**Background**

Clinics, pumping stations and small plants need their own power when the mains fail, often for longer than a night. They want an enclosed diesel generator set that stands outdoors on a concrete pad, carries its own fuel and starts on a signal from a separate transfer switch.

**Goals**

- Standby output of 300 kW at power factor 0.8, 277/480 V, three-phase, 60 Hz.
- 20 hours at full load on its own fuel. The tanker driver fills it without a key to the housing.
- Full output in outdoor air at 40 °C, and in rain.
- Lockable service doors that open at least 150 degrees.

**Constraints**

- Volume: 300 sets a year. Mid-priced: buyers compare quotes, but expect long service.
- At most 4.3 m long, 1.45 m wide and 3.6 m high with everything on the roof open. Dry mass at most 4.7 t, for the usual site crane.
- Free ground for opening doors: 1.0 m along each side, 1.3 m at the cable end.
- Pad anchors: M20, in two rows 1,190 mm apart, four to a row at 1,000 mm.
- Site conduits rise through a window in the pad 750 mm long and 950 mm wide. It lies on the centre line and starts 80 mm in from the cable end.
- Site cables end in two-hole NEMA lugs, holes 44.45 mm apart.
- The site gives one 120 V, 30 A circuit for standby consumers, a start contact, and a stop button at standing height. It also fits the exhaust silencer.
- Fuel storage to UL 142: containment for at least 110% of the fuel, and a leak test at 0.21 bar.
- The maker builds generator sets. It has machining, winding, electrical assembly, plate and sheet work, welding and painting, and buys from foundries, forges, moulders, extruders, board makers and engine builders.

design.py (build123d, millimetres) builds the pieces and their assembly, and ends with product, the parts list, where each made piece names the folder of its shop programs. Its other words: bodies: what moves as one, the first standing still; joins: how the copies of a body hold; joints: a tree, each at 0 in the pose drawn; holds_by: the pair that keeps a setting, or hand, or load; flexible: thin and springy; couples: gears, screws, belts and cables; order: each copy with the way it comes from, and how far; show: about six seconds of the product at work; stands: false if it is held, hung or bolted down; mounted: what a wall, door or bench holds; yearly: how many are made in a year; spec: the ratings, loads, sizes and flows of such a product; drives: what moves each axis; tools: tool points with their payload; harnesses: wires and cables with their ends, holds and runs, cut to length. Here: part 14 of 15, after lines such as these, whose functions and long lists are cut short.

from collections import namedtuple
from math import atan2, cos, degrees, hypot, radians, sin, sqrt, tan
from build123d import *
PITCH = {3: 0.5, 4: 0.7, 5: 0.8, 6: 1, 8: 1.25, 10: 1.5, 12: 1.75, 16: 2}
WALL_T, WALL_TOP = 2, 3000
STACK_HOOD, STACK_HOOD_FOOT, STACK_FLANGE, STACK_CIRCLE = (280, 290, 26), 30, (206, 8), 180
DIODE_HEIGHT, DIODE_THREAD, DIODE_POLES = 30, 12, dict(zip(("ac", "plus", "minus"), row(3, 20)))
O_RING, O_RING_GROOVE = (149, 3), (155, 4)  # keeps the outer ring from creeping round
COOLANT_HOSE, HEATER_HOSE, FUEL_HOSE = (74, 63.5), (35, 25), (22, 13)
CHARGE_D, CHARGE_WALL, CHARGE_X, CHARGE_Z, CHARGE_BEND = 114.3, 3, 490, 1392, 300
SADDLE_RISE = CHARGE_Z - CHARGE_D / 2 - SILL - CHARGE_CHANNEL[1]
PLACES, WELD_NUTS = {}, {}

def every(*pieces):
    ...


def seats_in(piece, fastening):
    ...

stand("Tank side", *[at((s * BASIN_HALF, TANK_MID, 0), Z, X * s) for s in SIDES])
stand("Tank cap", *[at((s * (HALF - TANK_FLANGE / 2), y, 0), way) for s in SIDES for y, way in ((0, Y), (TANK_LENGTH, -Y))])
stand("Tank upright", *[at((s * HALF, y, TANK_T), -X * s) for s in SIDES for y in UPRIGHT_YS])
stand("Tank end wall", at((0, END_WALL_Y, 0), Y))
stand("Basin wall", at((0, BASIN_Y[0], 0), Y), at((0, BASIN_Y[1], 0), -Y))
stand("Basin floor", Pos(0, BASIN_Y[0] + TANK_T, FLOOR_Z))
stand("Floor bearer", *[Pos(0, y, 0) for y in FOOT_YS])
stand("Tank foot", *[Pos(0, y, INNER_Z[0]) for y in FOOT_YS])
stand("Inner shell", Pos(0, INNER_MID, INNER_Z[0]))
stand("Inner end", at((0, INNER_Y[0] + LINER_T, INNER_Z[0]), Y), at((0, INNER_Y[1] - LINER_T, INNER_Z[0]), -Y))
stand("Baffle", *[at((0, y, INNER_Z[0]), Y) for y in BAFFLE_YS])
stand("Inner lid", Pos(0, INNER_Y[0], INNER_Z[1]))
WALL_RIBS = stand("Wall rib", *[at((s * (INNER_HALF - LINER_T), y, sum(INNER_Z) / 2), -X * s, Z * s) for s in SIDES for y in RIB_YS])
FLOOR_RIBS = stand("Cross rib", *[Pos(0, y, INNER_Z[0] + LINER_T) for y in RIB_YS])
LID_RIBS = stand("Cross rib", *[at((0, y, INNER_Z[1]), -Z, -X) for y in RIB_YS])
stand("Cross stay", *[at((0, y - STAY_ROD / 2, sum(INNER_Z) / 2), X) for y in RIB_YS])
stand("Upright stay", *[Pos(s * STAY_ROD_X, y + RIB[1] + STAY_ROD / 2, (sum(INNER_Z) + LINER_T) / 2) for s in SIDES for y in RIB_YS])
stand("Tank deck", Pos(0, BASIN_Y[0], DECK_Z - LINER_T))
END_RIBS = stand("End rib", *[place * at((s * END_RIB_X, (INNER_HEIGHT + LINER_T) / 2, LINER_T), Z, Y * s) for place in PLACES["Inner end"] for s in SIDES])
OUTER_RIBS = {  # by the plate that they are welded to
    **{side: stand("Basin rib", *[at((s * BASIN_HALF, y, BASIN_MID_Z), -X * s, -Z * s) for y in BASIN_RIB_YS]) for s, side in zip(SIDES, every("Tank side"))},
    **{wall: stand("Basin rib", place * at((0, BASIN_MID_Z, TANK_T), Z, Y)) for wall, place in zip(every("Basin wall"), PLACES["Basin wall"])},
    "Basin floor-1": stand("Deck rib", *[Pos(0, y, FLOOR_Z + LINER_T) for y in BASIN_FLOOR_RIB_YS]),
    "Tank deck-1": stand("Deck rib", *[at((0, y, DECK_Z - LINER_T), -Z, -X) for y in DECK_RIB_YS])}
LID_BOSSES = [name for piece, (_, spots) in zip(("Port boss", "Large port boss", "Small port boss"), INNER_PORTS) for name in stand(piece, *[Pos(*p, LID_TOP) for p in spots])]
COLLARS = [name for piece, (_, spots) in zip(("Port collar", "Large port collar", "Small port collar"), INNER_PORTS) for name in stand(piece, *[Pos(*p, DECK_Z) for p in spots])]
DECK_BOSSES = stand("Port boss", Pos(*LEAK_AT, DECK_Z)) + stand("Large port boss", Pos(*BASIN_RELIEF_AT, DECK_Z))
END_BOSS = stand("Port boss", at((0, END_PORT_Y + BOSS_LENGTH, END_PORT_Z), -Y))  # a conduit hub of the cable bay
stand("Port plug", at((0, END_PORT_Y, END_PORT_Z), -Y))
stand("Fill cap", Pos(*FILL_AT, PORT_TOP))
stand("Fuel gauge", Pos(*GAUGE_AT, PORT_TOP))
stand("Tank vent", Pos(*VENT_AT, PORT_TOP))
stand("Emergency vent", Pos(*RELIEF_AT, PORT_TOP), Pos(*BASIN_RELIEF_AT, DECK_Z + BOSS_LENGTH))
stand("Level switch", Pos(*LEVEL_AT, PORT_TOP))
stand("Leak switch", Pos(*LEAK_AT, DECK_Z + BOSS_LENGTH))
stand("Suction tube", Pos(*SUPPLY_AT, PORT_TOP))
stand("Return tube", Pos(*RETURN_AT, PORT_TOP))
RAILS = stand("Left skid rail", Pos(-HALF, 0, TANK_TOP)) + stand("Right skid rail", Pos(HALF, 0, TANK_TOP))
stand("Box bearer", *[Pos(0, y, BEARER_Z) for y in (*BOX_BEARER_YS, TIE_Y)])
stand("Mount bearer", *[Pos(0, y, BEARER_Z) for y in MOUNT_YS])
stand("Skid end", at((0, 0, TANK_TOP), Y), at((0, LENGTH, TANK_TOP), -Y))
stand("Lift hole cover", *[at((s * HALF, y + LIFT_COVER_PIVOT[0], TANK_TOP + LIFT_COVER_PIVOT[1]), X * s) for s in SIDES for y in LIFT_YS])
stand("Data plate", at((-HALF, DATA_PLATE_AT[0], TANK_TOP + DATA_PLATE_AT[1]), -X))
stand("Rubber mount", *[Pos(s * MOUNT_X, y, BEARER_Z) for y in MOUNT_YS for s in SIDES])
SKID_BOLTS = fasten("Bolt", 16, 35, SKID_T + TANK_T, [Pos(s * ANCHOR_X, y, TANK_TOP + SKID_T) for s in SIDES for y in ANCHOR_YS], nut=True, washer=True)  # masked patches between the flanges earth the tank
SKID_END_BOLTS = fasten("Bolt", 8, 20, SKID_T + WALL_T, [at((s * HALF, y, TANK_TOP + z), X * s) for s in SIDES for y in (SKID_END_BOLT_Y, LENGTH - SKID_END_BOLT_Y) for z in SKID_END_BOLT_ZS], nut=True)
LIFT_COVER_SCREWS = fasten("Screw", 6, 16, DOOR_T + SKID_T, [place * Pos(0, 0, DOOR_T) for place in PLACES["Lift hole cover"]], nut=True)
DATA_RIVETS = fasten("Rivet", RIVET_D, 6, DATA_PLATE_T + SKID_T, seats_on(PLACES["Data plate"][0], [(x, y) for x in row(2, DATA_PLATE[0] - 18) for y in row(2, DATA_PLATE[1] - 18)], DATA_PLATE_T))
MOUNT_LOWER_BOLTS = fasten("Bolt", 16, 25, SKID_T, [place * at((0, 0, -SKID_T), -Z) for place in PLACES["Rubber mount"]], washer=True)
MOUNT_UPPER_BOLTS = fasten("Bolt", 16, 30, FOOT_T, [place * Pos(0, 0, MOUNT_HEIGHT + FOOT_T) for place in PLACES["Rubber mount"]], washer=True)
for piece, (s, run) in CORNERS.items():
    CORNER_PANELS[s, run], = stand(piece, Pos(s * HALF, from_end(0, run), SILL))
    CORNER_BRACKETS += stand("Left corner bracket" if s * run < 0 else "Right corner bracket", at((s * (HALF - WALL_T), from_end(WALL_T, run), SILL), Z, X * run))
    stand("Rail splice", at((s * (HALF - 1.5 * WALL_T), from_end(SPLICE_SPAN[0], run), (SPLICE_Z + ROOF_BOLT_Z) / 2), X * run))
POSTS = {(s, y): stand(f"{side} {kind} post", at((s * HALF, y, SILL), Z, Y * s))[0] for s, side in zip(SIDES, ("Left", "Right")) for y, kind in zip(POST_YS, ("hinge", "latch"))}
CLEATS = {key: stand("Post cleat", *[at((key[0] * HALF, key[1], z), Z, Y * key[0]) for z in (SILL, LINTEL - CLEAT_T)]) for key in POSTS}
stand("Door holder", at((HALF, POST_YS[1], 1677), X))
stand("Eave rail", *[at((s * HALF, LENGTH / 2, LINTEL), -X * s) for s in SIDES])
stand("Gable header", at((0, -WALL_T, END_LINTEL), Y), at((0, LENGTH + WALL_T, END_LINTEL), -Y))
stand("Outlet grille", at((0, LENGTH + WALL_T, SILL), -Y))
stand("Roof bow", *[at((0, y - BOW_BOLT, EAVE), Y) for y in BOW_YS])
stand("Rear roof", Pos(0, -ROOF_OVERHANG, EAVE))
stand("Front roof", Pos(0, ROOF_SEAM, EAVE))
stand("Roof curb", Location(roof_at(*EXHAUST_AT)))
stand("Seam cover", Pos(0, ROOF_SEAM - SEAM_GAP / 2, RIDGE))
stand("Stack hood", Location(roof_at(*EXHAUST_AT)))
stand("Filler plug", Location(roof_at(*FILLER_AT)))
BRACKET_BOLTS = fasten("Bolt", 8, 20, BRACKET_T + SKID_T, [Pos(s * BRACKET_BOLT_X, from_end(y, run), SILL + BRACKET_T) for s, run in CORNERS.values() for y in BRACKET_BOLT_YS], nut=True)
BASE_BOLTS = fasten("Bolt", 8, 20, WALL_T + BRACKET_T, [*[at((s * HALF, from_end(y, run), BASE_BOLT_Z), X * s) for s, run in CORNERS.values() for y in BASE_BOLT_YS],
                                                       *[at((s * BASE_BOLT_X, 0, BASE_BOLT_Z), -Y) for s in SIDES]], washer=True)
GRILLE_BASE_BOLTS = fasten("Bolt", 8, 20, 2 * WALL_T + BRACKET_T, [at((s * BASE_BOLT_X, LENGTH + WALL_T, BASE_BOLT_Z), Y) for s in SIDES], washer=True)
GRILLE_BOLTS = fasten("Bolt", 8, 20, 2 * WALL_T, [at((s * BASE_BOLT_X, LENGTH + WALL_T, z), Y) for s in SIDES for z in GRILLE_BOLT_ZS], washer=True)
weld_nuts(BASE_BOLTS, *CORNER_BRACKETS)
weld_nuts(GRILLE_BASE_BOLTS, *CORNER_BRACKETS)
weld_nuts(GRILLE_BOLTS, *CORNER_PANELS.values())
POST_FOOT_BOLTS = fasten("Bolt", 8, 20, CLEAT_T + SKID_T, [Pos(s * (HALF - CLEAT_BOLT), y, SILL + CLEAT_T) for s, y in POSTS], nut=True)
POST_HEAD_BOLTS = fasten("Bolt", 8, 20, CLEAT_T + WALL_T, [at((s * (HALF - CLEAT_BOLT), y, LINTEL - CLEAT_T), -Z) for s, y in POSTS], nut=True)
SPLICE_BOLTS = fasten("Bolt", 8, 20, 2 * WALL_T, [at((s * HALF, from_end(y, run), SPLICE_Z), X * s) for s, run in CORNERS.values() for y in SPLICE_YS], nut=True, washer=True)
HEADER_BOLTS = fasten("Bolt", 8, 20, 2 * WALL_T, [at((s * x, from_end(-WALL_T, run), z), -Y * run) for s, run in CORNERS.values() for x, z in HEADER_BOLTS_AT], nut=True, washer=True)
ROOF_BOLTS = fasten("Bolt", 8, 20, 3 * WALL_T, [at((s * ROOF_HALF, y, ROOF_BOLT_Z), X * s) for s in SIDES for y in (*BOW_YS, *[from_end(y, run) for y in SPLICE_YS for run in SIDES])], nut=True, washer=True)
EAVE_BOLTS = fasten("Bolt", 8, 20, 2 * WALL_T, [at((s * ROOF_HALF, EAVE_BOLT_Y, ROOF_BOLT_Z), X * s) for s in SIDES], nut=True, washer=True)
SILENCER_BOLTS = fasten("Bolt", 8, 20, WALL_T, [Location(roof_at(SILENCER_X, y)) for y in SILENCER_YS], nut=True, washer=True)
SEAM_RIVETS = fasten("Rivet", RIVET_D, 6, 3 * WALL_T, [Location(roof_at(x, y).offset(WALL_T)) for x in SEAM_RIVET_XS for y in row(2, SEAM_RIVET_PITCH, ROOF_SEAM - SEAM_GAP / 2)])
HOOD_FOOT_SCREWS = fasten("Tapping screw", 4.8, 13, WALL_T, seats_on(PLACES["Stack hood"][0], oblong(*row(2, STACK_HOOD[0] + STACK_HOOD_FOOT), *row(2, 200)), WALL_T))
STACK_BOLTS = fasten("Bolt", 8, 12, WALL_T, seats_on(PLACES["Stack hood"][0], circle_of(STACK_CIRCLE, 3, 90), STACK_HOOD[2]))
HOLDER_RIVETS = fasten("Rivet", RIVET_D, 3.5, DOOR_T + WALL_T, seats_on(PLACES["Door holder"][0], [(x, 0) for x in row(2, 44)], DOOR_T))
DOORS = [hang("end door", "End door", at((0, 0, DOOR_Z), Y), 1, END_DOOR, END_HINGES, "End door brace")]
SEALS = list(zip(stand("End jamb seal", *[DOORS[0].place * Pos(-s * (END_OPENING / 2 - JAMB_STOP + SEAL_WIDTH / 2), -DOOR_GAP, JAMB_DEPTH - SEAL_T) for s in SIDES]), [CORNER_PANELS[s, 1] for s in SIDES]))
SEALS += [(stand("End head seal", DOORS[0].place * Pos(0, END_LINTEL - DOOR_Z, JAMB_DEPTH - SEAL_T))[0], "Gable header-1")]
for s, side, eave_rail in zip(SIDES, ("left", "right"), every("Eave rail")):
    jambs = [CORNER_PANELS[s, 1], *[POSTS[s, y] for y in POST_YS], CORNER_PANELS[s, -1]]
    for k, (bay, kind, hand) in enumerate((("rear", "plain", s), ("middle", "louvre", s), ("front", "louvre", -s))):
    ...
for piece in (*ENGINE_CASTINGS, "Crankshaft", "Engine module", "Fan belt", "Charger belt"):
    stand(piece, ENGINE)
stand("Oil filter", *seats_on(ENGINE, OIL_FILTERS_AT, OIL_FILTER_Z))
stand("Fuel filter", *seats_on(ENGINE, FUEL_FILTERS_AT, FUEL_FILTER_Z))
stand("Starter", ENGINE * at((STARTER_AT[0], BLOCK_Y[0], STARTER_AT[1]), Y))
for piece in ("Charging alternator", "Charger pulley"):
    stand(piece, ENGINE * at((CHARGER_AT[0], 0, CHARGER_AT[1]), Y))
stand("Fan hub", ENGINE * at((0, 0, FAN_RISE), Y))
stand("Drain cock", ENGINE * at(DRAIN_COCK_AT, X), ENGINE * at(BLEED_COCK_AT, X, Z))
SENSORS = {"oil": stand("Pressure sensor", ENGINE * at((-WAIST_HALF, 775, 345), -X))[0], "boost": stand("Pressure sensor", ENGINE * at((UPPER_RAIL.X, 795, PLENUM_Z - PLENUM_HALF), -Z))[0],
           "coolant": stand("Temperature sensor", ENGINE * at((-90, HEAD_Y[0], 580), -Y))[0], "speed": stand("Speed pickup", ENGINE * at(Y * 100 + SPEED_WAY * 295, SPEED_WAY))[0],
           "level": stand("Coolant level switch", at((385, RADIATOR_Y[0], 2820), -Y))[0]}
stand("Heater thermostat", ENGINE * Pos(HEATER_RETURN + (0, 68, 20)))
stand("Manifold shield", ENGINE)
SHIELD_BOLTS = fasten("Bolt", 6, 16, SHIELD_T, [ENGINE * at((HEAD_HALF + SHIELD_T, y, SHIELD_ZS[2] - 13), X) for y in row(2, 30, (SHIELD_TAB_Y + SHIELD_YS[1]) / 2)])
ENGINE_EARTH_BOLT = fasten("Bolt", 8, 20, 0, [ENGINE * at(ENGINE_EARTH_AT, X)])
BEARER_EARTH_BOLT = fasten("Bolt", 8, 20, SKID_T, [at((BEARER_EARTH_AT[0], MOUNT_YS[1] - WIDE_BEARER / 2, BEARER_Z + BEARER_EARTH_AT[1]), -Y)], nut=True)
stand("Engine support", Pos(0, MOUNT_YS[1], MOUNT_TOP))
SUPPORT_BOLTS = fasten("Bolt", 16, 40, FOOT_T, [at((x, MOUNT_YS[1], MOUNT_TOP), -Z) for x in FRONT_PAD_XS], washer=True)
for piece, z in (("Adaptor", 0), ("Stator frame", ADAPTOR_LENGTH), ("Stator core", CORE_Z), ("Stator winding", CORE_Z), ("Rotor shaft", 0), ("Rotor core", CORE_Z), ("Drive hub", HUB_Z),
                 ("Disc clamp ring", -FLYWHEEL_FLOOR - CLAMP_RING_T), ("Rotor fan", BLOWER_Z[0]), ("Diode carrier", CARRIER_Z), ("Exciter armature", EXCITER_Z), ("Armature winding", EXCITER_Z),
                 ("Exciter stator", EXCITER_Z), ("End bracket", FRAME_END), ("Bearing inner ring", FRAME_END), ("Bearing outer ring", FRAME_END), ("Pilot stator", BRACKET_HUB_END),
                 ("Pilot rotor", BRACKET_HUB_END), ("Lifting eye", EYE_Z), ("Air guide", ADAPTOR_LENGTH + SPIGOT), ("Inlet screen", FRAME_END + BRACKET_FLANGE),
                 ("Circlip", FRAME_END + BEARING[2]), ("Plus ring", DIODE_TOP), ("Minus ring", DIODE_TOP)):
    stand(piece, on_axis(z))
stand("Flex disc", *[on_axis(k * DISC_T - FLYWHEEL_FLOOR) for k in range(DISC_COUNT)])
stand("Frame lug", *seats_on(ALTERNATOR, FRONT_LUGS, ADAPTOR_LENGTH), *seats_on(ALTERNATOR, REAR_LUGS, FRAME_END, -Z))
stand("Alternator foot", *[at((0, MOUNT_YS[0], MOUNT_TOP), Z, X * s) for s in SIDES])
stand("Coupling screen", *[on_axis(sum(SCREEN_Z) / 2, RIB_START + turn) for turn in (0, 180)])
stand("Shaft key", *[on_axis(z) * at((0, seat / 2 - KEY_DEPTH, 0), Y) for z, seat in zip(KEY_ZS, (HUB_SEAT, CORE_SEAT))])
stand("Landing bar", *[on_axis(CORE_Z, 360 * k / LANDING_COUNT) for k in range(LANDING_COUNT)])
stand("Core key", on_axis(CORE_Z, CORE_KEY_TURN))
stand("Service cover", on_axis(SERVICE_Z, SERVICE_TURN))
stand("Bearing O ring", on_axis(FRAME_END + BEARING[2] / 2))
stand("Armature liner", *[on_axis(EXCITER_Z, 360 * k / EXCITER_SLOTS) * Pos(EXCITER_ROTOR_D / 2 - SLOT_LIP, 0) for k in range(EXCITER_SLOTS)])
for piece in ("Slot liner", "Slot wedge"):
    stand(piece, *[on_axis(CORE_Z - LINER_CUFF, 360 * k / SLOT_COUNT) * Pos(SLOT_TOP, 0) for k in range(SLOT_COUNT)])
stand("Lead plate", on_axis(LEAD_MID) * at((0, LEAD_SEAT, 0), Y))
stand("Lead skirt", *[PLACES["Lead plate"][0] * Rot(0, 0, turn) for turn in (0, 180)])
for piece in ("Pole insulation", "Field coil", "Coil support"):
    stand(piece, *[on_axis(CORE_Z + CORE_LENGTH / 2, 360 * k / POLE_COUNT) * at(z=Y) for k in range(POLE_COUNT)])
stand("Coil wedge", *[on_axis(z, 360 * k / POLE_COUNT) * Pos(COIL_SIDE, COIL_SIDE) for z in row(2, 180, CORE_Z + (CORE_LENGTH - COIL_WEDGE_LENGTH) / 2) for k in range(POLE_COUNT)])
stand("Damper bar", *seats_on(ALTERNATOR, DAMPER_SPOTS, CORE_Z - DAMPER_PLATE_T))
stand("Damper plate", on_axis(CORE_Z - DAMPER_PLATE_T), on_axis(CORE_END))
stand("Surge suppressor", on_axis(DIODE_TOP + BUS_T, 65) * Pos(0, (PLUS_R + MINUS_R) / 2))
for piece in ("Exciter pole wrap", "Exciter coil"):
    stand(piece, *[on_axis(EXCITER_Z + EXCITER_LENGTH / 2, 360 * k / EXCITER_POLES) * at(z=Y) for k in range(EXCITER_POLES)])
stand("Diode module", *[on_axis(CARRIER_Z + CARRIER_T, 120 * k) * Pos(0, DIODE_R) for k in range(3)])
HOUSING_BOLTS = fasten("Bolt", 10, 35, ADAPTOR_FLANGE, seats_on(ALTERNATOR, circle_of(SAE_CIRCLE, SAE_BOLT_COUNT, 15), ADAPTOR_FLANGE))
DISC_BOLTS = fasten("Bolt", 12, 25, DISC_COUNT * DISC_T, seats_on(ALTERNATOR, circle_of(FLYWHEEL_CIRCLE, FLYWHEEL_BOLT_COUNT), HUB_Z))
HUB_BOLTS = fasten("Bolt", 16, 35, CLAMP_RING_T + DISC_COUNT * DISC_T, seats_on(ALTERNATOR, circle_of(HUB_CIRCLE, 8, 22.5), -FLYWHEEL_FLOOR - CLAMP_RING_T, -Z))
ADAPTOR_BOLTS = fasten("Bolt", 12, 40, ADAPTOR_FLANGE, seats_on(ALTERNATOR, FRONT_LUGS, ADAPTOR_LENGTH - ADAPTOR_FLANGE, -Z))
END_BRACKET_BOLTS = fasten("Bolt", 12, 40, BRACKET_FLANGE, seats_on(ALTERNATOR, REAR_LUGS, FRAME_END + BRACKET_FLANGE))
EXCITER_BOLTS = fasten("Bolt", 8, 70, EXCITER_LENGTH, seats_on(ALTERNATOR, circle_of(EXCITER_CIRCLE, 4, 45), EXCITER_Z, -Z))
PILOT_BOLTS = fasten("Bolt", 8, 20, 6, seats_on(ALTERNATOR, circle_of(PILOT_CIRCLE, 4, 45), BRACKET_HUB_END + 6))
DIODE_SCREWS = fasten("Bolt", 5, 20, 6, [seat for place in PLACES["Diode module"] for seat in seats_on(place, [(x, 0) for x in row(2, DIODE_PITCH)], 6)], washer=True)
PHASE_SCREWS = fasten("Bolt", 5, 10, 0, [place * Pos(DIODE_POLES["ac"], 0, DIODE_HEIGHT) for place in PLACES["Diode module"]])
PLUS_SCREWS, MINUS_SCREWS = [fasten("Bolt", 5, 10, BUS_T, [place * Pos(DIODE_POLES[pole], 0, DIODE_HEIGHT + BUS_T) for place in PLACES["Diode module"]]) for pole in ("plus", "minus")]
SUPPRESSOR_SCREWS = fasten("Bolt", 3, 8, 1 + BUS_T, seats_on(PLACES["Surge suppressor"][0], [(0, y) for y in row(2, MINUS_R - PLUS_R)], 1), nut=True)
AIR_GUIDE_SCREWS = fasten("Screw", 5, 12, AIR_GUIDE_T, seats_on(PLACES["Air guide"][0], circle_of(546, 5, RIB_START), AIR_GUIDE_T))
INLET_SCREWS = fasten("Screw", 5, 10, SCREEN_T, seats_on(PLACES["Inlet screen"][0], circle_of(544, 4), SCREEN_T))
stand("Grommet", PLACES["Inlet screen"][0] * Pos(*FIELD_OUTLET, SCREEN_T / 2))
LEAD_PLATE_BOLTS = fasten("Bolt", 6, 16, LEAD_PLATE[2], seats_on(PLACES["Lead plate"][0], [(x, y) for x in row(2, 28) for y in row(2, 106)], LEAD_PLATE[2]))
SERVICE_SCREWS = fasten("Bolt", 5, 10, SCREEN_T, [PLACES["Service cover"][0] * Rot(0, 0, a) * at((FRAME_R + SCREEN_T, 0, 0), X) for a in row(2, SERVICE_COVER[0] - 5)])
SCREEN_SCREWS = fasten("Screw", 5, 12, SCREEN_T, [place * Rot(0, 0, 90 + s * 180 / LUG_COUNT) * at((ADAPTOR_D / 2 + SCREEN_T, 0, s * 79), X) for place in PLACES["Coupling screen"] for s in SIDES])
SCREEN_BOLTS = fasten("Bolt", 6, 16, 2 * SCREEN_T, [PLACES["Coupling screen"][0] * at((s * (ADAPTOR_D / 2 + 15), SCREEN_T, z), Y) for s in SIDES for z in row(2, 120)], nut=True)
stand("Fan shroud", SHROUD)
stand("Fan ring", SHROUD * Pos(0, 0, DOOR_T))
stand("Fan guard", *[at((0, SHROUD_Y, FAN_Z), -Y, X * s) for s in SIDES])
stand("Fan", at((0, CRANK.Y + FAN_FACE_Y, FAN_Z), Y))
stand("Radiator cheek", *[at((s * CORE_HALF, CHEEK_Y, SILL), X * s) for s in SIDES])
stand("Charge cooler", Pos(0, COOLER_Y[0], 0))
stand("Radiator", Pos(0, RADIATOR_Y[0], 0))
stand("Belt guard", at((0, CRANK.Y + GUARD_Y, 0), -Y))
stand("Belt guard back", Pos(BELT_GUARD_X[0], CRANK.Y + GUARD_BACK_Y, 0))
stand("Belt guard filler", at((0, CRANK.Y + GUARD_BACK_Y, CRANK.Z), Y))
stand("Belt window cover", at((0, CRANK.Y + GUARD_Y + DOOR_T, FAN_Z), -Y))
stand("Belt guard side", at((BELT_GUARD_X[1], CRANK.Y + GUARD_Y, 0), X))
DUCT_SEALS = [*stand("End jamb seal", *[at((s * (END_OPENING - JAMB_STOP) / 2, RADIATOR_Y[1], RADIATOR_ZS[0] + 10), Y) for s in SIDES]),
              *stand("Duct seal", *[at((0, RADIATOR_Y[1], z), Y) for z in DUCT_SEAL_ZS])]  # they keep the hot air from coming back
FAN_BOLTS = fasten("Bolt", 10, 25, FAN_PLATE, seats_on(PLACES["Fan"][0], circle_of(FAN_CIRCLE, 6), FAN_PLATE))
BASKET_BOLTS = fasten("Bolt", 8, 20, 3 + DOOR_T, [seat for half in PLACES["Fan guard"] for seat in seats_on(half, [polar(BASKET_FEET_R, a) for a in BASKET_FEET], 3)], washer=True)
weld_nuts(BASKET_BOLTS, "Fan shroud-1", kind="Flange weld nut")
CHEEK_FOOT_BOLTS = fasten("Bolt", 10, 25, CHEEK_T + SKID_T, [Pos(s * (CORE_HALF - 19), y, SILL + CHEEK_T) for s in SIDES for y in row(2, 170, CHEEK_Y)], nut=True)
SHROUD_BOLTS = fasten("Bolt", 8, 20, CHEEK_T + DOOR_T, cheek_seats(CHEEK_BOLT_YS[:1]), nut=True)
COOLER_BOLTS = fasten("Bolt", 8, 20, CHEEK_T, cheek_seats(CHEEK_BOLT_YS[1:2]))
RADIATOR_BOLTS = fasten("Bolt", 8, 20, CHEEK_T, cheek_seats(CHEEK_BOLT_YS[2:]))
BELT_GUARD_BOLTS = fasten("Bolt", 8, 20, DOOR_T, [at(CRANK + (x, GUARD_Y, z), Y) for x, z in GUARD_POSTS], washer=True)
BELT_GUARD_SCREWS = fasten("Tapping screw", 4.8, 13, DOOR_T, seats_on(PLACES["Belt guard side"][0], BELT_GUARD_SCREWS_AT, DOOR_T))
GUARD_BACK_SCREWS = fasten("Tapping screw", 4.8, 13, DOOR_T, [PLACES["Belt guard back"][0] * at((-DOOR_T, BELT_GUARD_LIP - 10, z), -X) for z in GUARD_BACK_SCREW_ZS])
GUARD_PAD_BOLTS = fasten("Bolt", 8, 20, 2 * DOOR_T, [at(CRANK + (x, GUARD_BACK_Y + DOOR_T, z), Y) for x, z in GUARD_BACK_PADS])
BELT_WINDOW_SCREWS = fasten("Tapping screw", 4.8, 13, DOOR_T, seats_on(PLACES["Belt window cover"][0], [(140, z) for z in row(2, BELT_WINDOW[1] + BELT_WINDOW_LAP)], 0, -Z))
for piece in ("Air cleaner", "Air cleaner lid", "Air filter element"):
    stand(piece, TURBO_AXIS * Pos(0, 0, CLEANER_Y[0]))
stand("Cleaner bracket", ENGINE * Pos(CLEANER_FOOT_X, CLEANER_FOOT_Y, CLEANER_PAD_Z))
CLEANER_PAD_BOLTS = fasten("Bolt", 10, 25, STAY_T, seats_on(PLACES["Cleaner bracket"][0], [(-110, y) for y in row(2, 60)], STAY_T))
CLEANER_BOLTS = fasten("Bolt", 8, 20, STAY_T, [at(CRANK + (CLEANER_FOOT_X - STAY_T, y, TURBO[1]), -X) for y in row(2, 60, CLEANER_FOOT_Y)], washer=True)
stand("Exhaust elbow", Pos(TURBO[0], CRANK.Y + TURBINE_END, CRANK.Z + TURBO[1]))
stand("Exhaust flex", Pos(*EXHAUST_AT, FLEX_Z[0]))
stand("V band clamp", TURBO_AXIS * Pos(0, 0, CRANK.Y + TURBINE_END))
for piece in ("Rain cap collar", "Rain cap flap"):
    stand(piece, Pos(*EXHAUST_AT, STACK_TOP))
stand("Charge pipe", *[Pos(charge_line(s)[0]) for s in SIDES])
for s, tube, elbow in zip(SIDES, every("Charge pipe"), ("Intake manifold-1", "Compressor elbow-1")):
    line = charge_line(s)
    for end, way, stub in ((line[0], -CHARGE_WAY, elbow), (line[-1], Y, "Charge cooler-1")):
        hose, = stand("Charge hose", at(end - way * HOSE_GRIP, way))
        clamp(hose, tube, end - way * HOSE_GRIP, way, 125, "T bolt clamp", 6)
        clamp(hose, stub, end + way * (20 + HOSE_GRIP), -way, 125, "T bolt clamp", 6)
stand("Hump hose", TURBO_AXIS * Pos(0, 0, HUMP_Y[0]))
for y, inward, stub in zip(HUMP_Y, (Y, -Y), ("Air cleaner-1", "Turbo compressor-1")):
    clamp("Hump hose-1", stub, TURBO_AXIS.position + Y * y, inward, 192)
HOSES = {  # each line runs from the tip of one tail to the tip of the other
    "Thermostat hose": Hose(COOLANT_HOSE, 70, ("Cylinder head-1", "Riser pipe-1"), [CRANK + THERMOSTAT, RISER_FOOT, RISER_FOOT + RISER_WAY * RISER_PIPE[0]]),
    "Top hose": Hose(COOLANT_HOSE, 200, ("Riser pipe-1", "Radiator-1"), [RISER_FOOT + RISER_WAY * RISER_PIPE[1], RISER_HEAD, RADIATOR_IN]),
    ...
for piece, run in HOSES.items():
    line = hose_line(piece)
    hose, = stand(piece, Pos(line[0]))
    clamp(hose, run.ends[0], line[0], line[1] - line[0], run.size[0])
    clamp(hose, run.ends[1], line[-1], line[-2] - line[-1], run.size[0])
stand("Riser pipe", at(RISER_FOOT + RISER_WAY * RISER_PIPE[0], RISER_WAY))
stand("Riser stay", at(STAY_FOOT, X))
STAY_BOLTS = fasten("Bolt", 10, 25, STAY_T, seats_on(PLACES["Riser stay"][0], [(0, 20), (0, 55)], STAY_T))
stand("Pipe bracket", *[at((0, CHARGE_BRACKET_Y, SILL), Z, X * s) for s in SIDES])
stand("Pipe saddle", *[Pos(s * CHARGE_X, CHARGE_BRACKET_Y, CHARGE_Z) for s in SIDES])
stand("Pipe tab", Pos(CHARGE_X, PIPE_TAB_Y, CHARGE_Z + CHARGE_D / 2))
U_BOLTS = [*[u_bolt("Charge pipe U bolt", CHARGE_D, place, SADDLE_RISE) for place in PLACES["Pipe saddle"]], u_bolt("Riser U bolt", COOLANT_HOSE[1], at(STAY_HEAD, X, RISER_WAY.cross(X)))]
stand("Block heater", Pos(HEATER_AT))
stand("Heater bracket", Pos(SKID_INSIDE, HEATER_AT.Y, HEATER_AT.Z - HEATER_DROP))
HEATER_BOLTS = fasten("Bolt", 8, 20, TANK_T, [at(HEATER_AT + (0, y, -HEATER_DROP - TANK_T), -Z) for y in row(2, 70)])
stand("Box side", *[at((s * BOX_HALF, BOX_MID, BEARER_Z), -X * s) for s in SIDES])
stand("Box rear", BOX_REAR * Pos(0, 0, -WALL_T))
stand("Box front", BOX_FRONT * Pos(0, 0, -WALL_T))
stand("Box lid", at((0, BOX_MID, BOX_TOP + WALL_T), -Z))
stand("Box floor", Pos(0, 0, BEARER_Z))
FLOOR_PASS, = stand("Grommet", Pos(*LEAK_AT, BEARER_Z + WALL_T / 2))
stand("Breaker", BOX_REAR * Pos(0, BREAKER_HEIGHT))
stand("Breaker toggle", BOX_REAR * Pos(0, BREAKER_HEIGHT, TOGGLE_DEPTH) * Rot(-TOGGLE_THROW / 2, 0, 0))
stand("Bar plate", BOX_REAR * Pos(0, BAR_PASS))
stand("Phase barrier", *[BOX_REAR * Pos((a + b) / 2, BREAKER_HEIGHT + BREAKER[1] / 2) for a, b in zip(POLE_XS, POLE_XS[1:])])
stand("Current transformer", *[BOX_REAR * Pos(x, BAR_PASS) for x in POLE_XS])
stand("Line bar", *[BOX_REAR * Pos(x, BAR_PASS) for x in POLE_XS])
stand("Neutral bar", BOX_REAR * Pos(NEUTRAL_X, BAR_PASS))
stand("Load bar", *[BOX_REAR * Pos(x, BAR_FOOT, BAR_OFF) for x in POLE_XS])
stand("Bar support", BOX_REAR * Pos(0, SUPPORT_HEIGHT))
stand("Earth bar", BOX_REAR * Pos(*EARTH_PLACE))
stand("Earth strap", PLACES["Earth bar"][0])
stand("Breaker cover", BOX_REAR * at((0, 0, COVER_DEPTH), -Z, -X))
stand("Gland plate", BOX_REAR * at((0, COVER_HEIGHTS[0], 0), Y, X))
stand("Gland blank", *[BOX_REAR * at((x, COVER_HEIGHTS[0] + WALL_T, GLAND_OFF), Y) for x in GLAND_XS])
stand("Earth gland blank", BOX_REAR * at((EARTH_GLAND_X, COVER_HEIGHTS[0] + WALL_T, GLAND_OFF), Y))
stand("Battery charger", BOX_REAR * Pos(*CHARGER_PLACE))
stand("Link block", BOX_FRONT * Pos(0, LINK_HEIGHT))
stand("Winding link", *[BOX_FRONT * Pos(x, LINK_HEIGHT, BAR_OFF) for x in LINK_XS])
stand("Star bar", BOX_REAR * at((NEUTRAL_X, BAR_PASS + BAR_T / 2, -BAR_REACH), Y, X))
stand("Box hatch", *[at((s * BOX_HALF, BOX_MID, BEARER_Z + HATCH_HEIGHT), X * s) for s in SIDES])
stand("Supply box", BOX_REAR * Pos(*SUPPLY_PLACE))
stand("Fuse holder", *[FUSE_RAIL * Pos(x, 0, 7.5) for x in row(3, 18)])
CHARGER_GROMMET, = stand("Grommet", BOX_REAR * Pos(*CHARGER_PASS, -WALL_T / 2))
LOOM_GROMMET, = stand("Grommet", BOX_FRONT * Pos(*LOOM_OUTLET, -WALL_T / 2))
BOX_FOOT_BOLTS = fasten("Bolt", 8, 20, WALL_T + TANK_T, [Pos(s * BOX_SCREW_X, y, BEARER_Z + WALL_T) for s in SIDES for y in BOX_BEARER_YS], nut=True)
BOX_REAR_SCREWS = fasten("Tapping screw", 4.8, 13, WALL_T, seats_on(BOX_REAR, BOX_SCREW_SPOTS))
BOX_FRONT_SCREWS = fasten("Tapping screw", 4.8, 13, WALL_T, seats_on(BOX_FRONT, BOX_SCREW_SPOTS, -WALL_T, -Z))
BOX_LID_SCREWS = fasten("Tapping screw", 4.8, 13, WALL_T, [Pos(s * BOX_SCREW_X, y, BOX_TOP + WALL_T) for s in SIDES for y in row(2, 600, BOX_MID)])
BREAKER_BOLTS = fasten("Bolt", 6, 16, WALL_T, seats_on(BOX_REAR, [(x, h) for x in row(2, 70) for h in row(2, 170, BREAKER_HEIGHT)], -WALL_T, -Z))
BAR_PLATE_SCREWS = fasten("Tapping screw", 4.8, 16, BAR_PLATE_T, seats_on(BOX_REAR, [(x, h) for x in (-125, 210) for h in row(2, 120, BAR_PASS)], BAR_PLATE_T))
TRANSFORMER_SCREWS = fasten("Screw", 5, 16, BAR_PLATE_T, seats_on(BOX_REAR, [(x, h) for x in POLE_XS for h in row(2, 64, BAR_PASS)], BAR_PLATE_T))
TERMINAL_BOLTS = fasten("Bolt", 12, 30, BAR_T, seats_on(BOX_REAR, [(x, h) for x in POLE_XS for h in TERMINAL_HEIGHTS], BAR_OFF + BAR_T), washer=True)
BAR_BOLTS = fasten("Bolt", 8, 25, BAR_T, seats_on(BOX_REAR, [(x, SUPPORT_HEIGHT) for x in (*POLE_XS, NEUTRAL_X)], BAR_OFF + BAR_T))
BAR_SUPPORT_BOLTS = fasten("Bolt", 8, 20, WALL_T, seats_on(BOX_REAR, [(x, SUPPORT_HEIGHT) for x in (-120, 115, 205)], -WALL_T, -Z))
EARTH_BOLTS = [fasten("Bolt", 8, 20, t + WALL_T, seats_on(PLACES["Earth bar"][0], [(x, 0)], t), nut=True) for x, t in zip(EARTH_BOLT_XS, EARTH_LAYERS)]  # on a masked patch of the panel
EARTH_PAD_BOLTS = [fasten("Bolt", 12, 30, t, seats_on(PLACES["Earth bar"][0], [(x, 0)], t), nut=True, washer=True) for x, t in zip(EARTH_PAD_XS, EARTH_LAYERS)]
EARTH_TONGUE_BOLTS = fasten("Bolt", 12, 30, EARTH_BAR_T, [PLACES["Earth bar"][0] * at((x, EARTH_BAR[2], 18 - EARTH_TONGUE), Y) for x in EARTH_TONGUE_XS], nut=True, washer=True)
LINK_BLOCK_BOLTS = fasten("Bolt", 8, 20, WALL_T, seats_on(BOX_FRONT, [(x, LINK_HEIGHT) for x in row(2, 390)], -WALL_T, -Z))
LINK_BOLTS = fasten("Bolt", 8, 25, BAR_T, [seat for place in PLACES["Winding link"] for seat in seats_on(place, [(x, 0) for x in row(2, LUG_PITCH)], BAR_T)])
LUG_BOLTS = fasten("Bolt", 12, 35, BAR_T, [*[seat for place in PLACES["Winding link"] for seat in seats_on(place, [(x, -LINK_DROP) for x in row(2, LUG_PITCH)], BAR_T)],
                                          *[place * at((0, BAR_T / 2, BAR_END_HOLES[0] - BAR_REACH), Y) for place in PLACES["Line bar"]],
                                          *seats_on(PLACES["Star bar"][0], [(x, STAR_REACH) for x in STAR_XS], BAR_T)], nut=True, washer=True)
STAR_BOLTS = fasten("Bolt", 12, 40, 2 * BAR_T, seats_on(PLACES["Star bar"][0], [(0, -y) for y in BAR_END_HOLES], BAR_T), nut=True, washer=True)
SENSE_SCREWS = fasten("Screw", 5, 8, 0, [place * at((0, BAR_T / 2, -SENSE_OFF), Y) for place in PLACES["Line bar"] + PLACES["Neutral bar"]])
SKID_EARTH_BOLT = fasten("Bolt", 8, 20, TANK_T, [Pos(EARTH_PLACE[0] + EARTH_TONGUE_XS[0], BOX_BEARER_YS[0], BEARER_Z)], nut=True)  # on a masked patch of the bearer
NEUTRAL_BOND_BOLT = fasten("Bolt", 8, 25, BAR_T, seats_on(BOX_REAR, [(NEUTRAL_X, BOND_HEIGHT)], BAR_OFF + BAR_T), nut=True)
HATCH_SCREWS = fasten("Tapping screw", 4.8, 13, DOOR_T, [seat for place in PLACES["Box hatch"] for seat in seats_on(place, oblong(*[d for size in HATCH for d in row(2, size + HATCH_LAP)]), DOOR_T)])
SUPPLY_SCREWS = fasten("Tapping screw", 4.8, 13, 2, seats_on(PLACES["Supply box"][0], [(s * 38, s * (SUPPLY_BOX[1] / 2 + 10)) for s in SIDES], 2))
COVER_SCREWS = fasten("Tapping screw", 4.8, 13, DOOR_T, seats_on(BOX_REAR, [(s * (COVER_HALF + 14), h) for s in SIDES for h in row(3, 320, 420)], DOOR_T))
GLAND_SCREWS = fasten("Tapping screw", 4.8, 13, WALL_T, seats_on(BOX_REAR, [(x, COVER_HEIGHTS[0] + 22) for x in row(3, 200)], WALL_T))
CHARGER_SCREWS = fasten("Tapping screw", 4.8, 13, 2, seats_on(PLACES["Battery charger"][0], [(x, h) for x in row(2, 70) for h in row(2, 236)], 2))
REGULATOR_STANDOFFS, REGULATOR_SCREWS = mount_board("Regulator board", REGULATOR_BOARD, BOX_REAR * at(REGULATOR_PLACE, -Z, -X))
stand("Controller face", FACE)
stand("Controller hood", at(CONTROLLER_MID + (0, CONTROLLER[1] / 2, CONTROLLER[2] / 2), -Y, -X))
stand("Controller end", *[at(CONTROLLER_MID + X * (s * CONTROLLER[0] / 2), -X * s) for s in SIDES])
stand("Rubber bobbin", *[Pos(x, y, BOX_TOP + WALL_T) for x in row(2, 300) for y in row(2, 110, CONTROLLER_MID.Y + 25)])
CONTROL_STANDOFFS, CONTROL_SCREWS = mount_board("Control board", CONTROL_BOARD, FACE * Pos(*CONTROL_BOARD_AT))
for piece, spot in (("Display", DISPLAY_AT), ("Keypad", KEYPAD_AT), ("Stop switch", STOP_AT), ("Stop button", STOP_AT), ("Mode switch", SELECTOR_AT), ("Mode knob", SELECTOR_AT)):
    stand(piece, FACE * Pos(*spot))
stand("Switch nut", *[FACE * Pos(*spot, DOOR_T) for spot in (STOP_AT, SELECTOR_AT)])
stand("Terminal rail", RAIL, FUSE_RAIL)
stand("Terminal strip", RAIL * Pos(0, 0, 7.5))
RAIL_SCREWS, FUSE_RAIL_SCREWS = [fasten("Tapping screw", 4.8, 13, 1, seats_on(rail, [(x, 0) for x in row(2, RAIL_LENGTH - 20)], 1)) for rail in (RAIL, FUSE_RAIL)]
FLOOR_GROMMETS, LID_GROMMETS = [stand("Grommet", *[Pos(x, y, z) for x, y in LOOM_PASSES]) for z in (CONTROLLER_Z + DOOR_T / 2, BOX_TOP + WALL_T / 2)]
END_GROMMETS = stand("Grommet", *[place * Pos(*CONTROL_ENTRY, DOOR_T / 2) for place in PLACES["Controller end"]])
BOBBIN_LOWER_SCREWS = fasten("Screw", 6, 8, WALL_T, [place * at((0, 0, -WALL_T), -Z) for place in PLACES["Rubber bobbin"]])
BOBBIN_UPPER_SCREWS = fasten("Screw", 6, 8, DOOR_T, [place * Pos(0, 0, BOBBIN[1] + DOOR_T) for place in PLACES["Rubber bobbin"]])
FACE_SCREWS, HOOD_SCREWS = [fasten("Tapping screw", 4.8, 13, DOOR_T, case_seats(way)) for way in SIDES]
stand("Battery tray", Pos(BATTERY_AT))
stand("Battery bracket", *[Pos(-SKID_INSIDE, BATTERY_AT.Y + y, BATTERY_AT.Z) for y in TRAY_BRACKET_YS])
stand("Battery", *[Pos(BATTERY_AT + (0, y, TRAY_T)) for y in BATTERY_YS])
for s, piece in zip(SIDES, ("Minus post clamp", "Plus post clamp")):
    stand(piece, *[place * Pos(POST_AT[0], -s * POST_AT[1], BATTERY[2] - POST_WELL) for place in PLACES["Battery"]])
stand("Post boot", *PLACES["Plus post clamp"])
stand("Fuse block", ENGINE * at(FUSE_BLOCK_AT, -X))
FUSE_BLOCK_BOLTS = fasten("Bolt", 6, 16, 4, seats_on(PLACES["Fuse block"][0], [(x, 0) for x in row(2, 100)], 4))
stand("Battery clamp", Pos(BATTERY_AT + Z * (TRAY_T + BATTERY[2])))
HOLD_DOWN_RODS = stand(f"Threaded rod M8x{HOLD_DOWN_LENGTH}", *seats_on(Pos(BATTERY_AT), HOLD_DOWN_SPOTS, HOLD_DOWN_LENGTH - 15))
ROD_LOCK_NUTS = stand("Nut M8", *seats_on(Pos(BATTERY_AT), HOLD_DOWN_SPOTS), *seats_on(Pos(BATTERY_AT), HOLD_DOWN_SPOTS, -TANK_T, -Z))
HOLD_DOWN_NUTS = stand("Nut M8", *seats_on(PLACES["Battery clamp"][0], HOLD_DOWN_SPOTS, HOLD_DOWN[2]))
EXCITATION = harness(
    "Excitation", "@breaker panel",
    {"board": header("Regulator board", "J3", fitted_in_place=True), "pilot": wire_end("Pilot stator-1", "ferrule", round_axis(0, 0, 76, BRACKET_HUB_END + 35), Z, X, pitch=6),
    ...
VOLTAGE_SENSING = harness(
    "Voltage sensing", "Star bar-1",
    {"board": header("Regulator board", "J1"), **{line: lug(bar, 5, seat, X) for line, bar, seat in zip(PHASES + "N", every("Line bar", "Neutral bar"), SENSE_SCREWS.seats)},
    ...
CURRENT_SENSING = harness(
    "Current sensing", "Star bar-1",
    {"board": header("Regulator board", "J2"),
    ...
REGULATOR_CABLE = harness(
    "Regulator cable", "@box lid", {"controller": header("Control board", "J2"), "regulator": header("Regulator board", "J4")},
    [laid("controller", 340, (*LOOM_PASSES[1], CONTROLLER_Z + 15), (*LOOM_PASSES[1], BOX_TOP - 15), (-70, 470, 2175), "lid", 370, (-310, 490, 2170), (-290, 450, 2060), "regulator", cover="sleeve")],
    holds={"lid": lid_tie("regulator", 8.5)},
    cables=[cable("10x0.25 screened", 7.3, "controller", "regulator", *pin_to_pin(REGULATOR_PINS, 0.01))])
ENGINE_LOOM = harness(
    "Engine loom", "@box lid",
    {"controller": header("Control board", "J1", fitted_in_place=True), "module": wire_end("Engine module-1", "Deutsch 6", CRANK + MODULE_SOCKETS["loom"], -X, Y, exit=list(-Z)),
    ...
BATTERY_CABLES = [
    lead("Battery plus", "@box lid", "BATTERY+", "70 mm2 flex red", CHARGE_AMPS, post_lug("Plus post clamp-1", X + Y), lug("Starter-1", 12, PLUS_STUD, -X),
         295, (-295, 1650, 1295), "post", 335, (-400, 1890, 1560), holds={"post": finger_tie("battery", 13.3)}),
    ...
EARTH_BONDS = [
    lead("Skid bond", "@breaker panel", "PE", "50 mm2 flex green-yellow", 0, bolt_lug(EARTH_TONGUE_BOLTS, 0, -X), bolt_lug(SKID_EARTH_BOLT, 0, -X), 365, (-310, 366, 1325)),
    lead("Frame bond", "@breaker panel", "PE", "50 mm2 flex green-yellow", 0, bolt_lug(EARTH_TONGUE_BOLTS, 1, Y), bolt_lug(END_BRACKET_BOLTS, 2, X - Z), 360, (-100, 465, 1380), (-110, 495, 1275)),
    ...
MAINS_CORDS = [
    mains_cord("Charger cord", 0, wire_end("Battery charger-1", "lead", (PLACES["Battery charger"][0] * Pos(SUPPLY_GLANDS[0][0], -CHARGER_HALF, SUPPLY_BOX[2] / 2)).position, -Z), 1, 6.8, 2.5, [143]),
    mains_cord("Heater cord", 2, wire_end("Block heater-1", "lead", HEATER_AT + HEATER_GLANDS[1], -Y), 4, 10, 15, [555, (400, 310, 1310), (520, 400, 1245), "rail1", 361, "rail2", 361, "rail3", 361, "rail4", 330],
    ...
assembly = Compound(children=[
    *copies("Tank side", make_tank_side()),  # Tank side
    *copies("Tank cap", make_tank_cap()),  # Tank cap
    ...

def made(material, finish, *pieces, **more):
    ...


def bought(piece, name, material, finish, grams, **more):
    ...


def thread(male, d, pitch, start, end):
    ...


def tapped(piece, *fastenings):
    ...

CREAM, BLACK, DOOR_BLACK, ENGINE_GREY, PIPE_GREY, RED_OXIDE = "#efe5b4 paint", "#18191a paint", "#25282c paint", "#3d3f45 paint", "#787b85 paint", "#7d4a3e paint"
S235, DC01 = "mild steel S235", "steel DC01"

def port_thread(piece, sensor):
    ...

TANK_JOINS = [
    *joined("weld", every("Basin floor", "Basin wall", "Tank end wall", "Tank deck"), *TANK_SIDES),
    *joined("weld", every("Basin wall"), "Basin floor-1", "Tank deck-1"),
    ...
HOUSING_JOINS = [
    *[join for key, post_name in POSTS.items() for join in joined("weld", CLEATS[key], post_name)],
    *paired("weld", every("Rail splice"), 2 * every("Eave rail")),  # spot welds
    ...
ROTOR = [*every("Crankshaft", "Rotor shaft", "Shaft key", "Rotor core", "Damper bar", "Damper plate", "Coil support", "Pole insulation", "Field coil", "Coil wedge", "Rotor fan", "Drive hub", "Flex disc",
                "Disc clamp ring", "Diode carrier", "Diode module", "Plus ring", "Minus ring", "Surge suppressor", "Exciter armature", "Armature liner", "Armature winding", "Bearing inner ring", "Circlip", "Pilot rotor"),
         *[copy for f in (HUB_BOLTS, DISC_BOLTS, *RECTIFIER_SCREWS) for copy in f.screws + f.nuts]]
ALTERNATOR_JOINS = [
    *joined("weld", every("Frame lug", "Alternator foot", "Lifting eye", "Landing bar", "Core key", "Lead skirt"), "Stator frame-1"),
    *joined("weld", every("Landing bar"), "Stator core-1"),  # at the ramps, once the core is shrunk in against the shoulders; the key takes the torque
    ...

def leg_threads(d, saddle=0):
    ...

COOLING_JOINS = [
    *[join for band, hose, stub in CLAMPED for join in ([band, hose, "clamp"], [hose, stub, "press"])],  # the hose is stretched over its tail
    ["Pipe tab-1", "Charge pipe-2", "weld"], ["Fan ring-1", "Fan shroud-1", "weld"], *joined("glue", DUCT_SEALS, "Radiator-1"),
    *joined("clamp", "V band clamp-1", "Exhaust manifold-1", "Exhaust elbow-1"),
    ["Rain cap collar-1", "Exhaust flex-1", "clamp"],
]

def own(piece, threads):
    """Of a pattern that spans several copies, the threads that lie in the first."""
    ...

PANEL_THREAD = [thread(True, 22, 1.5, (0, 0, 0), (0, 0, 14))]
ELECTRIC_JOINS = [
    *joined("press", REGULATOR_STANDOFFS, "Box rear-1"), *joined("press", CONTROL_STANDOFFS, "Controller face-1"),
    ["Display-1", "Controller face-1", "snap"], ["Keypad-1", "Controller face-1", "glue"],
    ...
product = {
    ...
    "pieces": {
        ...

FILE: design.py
        **bought("Charger belt", "ribbed belt 6PK 1165", "rubber EPDM", "black rubber", 130),
        **made(S235, BLACK, "Engine support"),
        **made("cast iron", CREAM, "Adaptor", "End bracket"),
        **made(DC01, BLACK, "Coupling screen", "Inlet screen", "Air guide"),
        **made(S235, CREAM, "Stator frame", "Landing bar", "Core key", "Lead skirt", "Frame lug", "Alternator foot", "Lifting eye"),
        **made(DC01, CREAM, "Service cover"),
        **made("aramid paper", "#e8e2cf plastic", "Slot liner", "Armature liner"),
        **made("insulation winding", "#e8e2cf plastic", "Pole insulation", "Exciter pole wrap"),
        **made("pultruded GRP", "#d9cf9a plastic", "Slot wedge"),
        **made("aluminium 6063-T6", "#8a3b2c paint", "Coil wedge"),
        **made("aluminium 1350", "aluminium", "Damper bar", "Damper plate"),
        **made("copper ETP", "tin", "Plus ring", "Minus ring"),
        **bought("Surge suppressor", "varistor 250 V 200 J with strap terminals", "cast epoxy", "blue plastic", 12),
        **bought("Circlip", "circlip DIN 471 70 x 2.5", "spring steel", "blackened steel", 22, flexible=True),
        **bought("Grommet", "open grommet for a hole of 25", "rubber EPDM", "black rubber", 3),
        **made("electrical steel M400-50A", "#8a3b2c paint", "Stator core", "Rotor core", "Exciter armature", "Exciter stator"),
        **made("copper winding", "copper", "Stator winding", "Field coil", "Armature winding", "Exciter coil"),
        **made("steel C45", "steel", "Rotor shaft", "Coil support"),
        **made("ductile iron", "blackened steel", "Drive hub"),
        **made("structural steel S355", "zinc steel", "Flex disc", "Disc clamp ring"),
        **made("aluminium A356", "aluminium", "Rotor fan", "Diode carrier"),
        **bought("Shaft key", "parallel key DIN 6885 A 28 x 16 x 160", "steel C45", "steel", 540),
        **bought("Diode module", "dual diode module 20 mm, 100 A 1200 V, 40 W", "PBT-GF30", "black plastic", 100,
                 threads=[thread(False, 5, PITCH[5], (x, 0, DIODE_HEIGHT), (x, 0, DIODE_HEIGHT - DIODE_THREAD)) for x in DIODE_POLES.values()]),
        **bought("Bearing inner ring", "sealed ball bearing 6314-2RS C3, 70 x 150 x 35", "bearing steel 100Cr6", "steel", 900),
        **bought("Bearing outer ring", "sealed ball bearing 6314-2RS C3, 70 x 150 x 35", "bearing steel 100Cr6", "steel", 1650),
        "Bearing O ring": {"bought": f"ORING {O_RING[0]}x{O_RING[1]}", "material": "rubber NBR"},
        **bought("Pilot stator", "permanent-magnet pilot generator 70 V 300 W", "aluminium", CREAM, 3200),
        **bought("Pilot rotor", "permanent-magnet pilot generator 70 V 300 W", "steel", "steel", 2200),
        **made(DC01, ENGINE_GREY, "Fan shroud", "Fan ring", "Belt guard", "Belt guard side", "Belt guard back", "Belt guard filler", "Belt window cover"),
        **made(S235, BLACK, "Radiator cheek", "Cleaner bracket", "Heater bracket"),
        **made(S235, RED_OXIDE, "Riser stay"),
        **made(S235, CREAM, "Pipe bracket"),
        **made(S235, PIPE_GREY, "Charge pipe", "Pipe tab", "Riser pipe"),
        **bought("Fan guard", "half of a wire fan guard 1070 x 120", "steel", PIPE_GREY, 4100),
        **bought("Fan", "pusher fan 1016, eight blades moulded on a steel disc, 14 kW at 1400 rpm", "PA6-GF30", "black plastic", 7500),
        **bought("Charge cooler", "charge air cooler 1140 x 1190 x 67, 70 kW", "aluminium", BLACK, 38000, threads=tapped("Charge cooler", COOLER_BOLTS)),
        **bought("Radiator", "radiator 1140 x 1500 x 120 with 70 kPa cap, 130 kW", "brass", BLACK, 95000,
                 threads=tapped("Radiator", RADIATOR_BOLTS) + port_thread("Radiator", "Coolant level switch")),
        **bought("Air cleaner", "dry air cleaner 296 x 625 with element and clip-on dust cup, outlet 178", "steel", PIPE_GREY, 6000, threads=tapped("Air cleaner", CLEANER_BOLTS)),
        **bought("Air cleaner lid", "dry air cleaner 296 x 625 with element and clip-on dust cup, outlet 178", "steel", PIPE_GREY, 1700),
        **bought("Air filter element", "dry air cleaner 296 x 625 with element and clip-on dust cup, outlet 178", "card", "#5c403c paint", 3000),
        **bought("Hump hose", "hump hose 178 x 130", "rubber EPDM", "#5c5a58 rubber", 700, flexible=True),
        **bought("Charge hose", "charge air hump hose 114 x 100", "silicone", "#5c5a58 rubber", 260, flexible=True),
        **{piece: {"bought": f"{piece.lower()}, bore {run.size[1]:g}", "material": "rubber NBR" if run.size == FUEL_HOSE else "silicone" if piece == "Heater outlet hose" else "rubber EPDM",
                   "finish": "#3f66d8 rubber" if piece == "Heater outlet hose" else "#45464a rubber", "flexible": True} for piece, run in HOSES.items()},

        **{piece: {"bought": f"worm-drive {piece.lower()}", "material": "stainless steel 304", "finish": "stainless steel", "flexible": True} for piece in PLACES if piece.startswith("Hose clamp")},
        **bought("T bolt clamp 125", "T-bolt hose clamp 125 x 19", "stainless steel 304", "stainless steel", 65, flexible=True),
        **bought("Charge pipe U bolt", "U-bolt M8 for pipe 114", "steel", "zinc steel", 135, threads=leg_threads(CHARGE_D, SADDLE_RISE)),
        **bought("Pipe saddle", "pressed saddle for a U-bolt, pipe 114", "steel", "zinc steel", 230),
        **bought("Riser U bolt", "U-bolt M8 for pipe 63.5", "steel", "zinc steel", 85, threads=leg_threads(COOLANT_HOSE[1])),
        **bought("Exhaust elbow", "flexible exhaust connector 135 with elbow, V-band flange and bolting flange", "stainless steel 304", "#9b9aa6 paint", 2200),
        **bought("Exhaust flex", "flexible exhaust connector 135 with elbow, V-band flange and bolting flange", "stainless steel 304", "#b98d55 paint", 5500,
                 threads=[thread(False, 8, PITCH[8], seat.offset(-WALL_T).origin, seat.offset(-WALL_T - STACK_FLANGE[1]).origin) for seat in seats_in("Exhaust flex", STACK_BOLTS)]),
        **bought("V band clamp", "V-band clamp 152", "stainless steel 304", "stainless steel", 130, flexible=True),
        **bought("Rain cap collar", "clamp-on counterweighted rain cap 135", "steel", "zinc steel", 300),
        **bought("Rain cap flap", "clamp-on counterweighted rain cap 135", "steel", "zinc steel", 330),
        **bought("Block heater", "tank-type coolant heater 120 V 1800 W with thermal cut-out", "aluminium", ENGINE_GREY, 2800, threads=tapped("Block heater", HEATER_BOLTS)),
        **made(DC01, CREAM, "Box side", "Box rear", "Box front", "Box lid", "Box hatch", "Breaker cover"),
        **made(DC01, DOOR_BLACK, "Controller face", "Controller hood", "Controller end"),
        **made(DC01, BLACK, "Battery tray"),
        **made("pultruded GRP", "black plastic", "Battery clamp"),
        **made(S235, BLACK, "Battery bracket"),
        **made("aluminium 5052-H32", "aluminium", "Gland plate"),
        **made("copper ETP", "tin", "Line bar", "Neutral bar", "Load bar", "Earth bar", "Earth strap", "Star bar", "Winding link"),
        **made("GPO-3 laminate", "#9c2f26 plastic", "Lead plate", "Bar plate", "Bar support", "Link block"),
        **made("FR4", "green plastic", "Control board", "Regulator board"),
        **made(S235, CREAM, "Roof curb"),
        **bought("Breaker", "moulded-case circuit breaker, 3 poles, 600 A 480 V 35 kA, 90 W", "BMC", "#2c2d30 plastic", 8500, threads=tapped("Breaker", BREAKER_BOLTS, TERMINAL_BOLTS)),
        **bought("Breaker toggle", "moulded-case circuit breaker, 3 poles, 600 A 480 V 35 kA, 90 W", "BMC", "black plastic", 60),
        **bought("Phase barrier", "push-in interphase barrier for the 600 A breaker", "PA6 V0", "black plastic", 45),
        **bought("Current transformer", "current transformer 600:5 A 5 VA for bar 40x10", "PC", "black plastic", 350, threads=own("Current transformer", tapped("Current transformer", TRANSFORMER_SCREWS))),
        **bought("Gland blank", "blind grommet M63", "rubber EPDM", "black rubber", 15),
        **bought("Earth gland blank", "blind grommet M32", "rubber EPDM", "black rubber", 5),
        **bought("Battery charger", "float charger 120 V to 24 V 10 A, 300 W, fused", "aluminium", "black paint", 2200),
        **bought("Rubber bobbin", "rubber mount 25 x 20, M6 both ends", "rubber NR", "black rubber", 25, threads=own("Rubber bobbin", tapped("Rubber bobbin", BOBBIN_LOWER_SCREWS, BOBBIN_UPPER_SCREWS))),
        **bought("Display", "snap-in character display 2 x 20, 5 V 1 W", "PC", "#12332c plastic", 70),
        **bought("Keypad", "self-adhesive membrane keypad, 12 keys", "PET", "grey plastic", 12),
        **bought("Stop switch", "emergency stop switch 22 mm, latching, 24 V 6 A", "PA6", "yellow plastic", 35, threads=PANEL_THREAD),
        **bought("Stop button", "emergency stop switch 22 mm, latching, 24 V 6 A", "PA6", "red plastic", 15),
        **bought("Mode switch", "selector switch 22 mm, run-off-auto, 24 V 6 A", "PA6", "black plastic", 35, threads=PANEL_THREAD),
        **bought("Mode knob", "selector switch 22 mm, run-off-auto, 24 V 6 A", "PA6", "black plastic", 8),
        **bought("Switch nut", "panel nut M22 x 1.5", "PA6", "black plastic", 2, threads=[thread(False, 22, 1.5, (0, 0, 0), (0, 0, 5))]),
        **bought("Terminal rail", "DIN rail 35 x 7.5 x 110", "steel", "zinc steel", 38),
        **bought("Terminal strip", "rail terminal strip, 7 ways, 4 mm2, 600 V 30 A", "PA6", "grey plastic", 70),
        **bought("Fuse holder", "rail fuse holder 10x38 with fuse, 600 V 1 A", "PA6", "white plastic", 60),
        **bought("Battery", "lead-acid starter battery 12 V 100 Ah 950 A, 353 x 175 x 190", "PP", "black plastic", 24000),
        **bought("Minus post clamp", "battery post clamp, minus, with stud and nut M10", "brass", "tin", 110),
        **bought("Plus post clamp", "battery post clamp, plus, with stud and nut M10", "brass", "tin", 110),
        **bought("Post boot", "battery terminal boot", "rubber EPDM", "red rubber", 18),
        **bought("Fuse block", "sealed fuse block 32 V with fuses of 60, 15, 15 and 10 A, studs and nuts M6", "PA6-GF30", "black plastic", 180),
        **bought("Tie mount", "self-adhesive cable tie mount 28 x 28", "PA6", "black plastic", 2),
        **bought("Push mount", "snap-in cable tie mount 28 x 28 for a hole of 6.5", "PA6", "black plastic", 2),
        **bought("Supply box", "load centre 120 V with breakers of 20 and 6 A and three glands", "steel", PIPE_GREY, 1100),
    },
    "bodies": {
        "frame": [], "rotor": ROTOR, "fan": [*every("Fan hub", "Fan"), *FAN_BOLTS.screws], "charger pulley": ["Charger pulley-1"], "rain cap": ["Rain cap flap-1"],
        "breaker toggle": ["Breaker toggle-1"], "stop button": ["Stop button-1"], "mode knob": ["Mode knob-1"],
        **{door.name: [door.leaf, door.housing, *door.sockets, *door.braces, *door.leaf_rivets.screws, *door.latch_rivets.screws] for door in DOORS},
        **{f"{door.name} latch": [door.handle, door.cam, *door.cam_screw.screws] for door in DOORS},
    },
    "joins": TANK_JOINS + ALTERNATOR_JOINS + COOLING_JOINS + ELECTRIC_JOINS + HOUSING_JOINS,
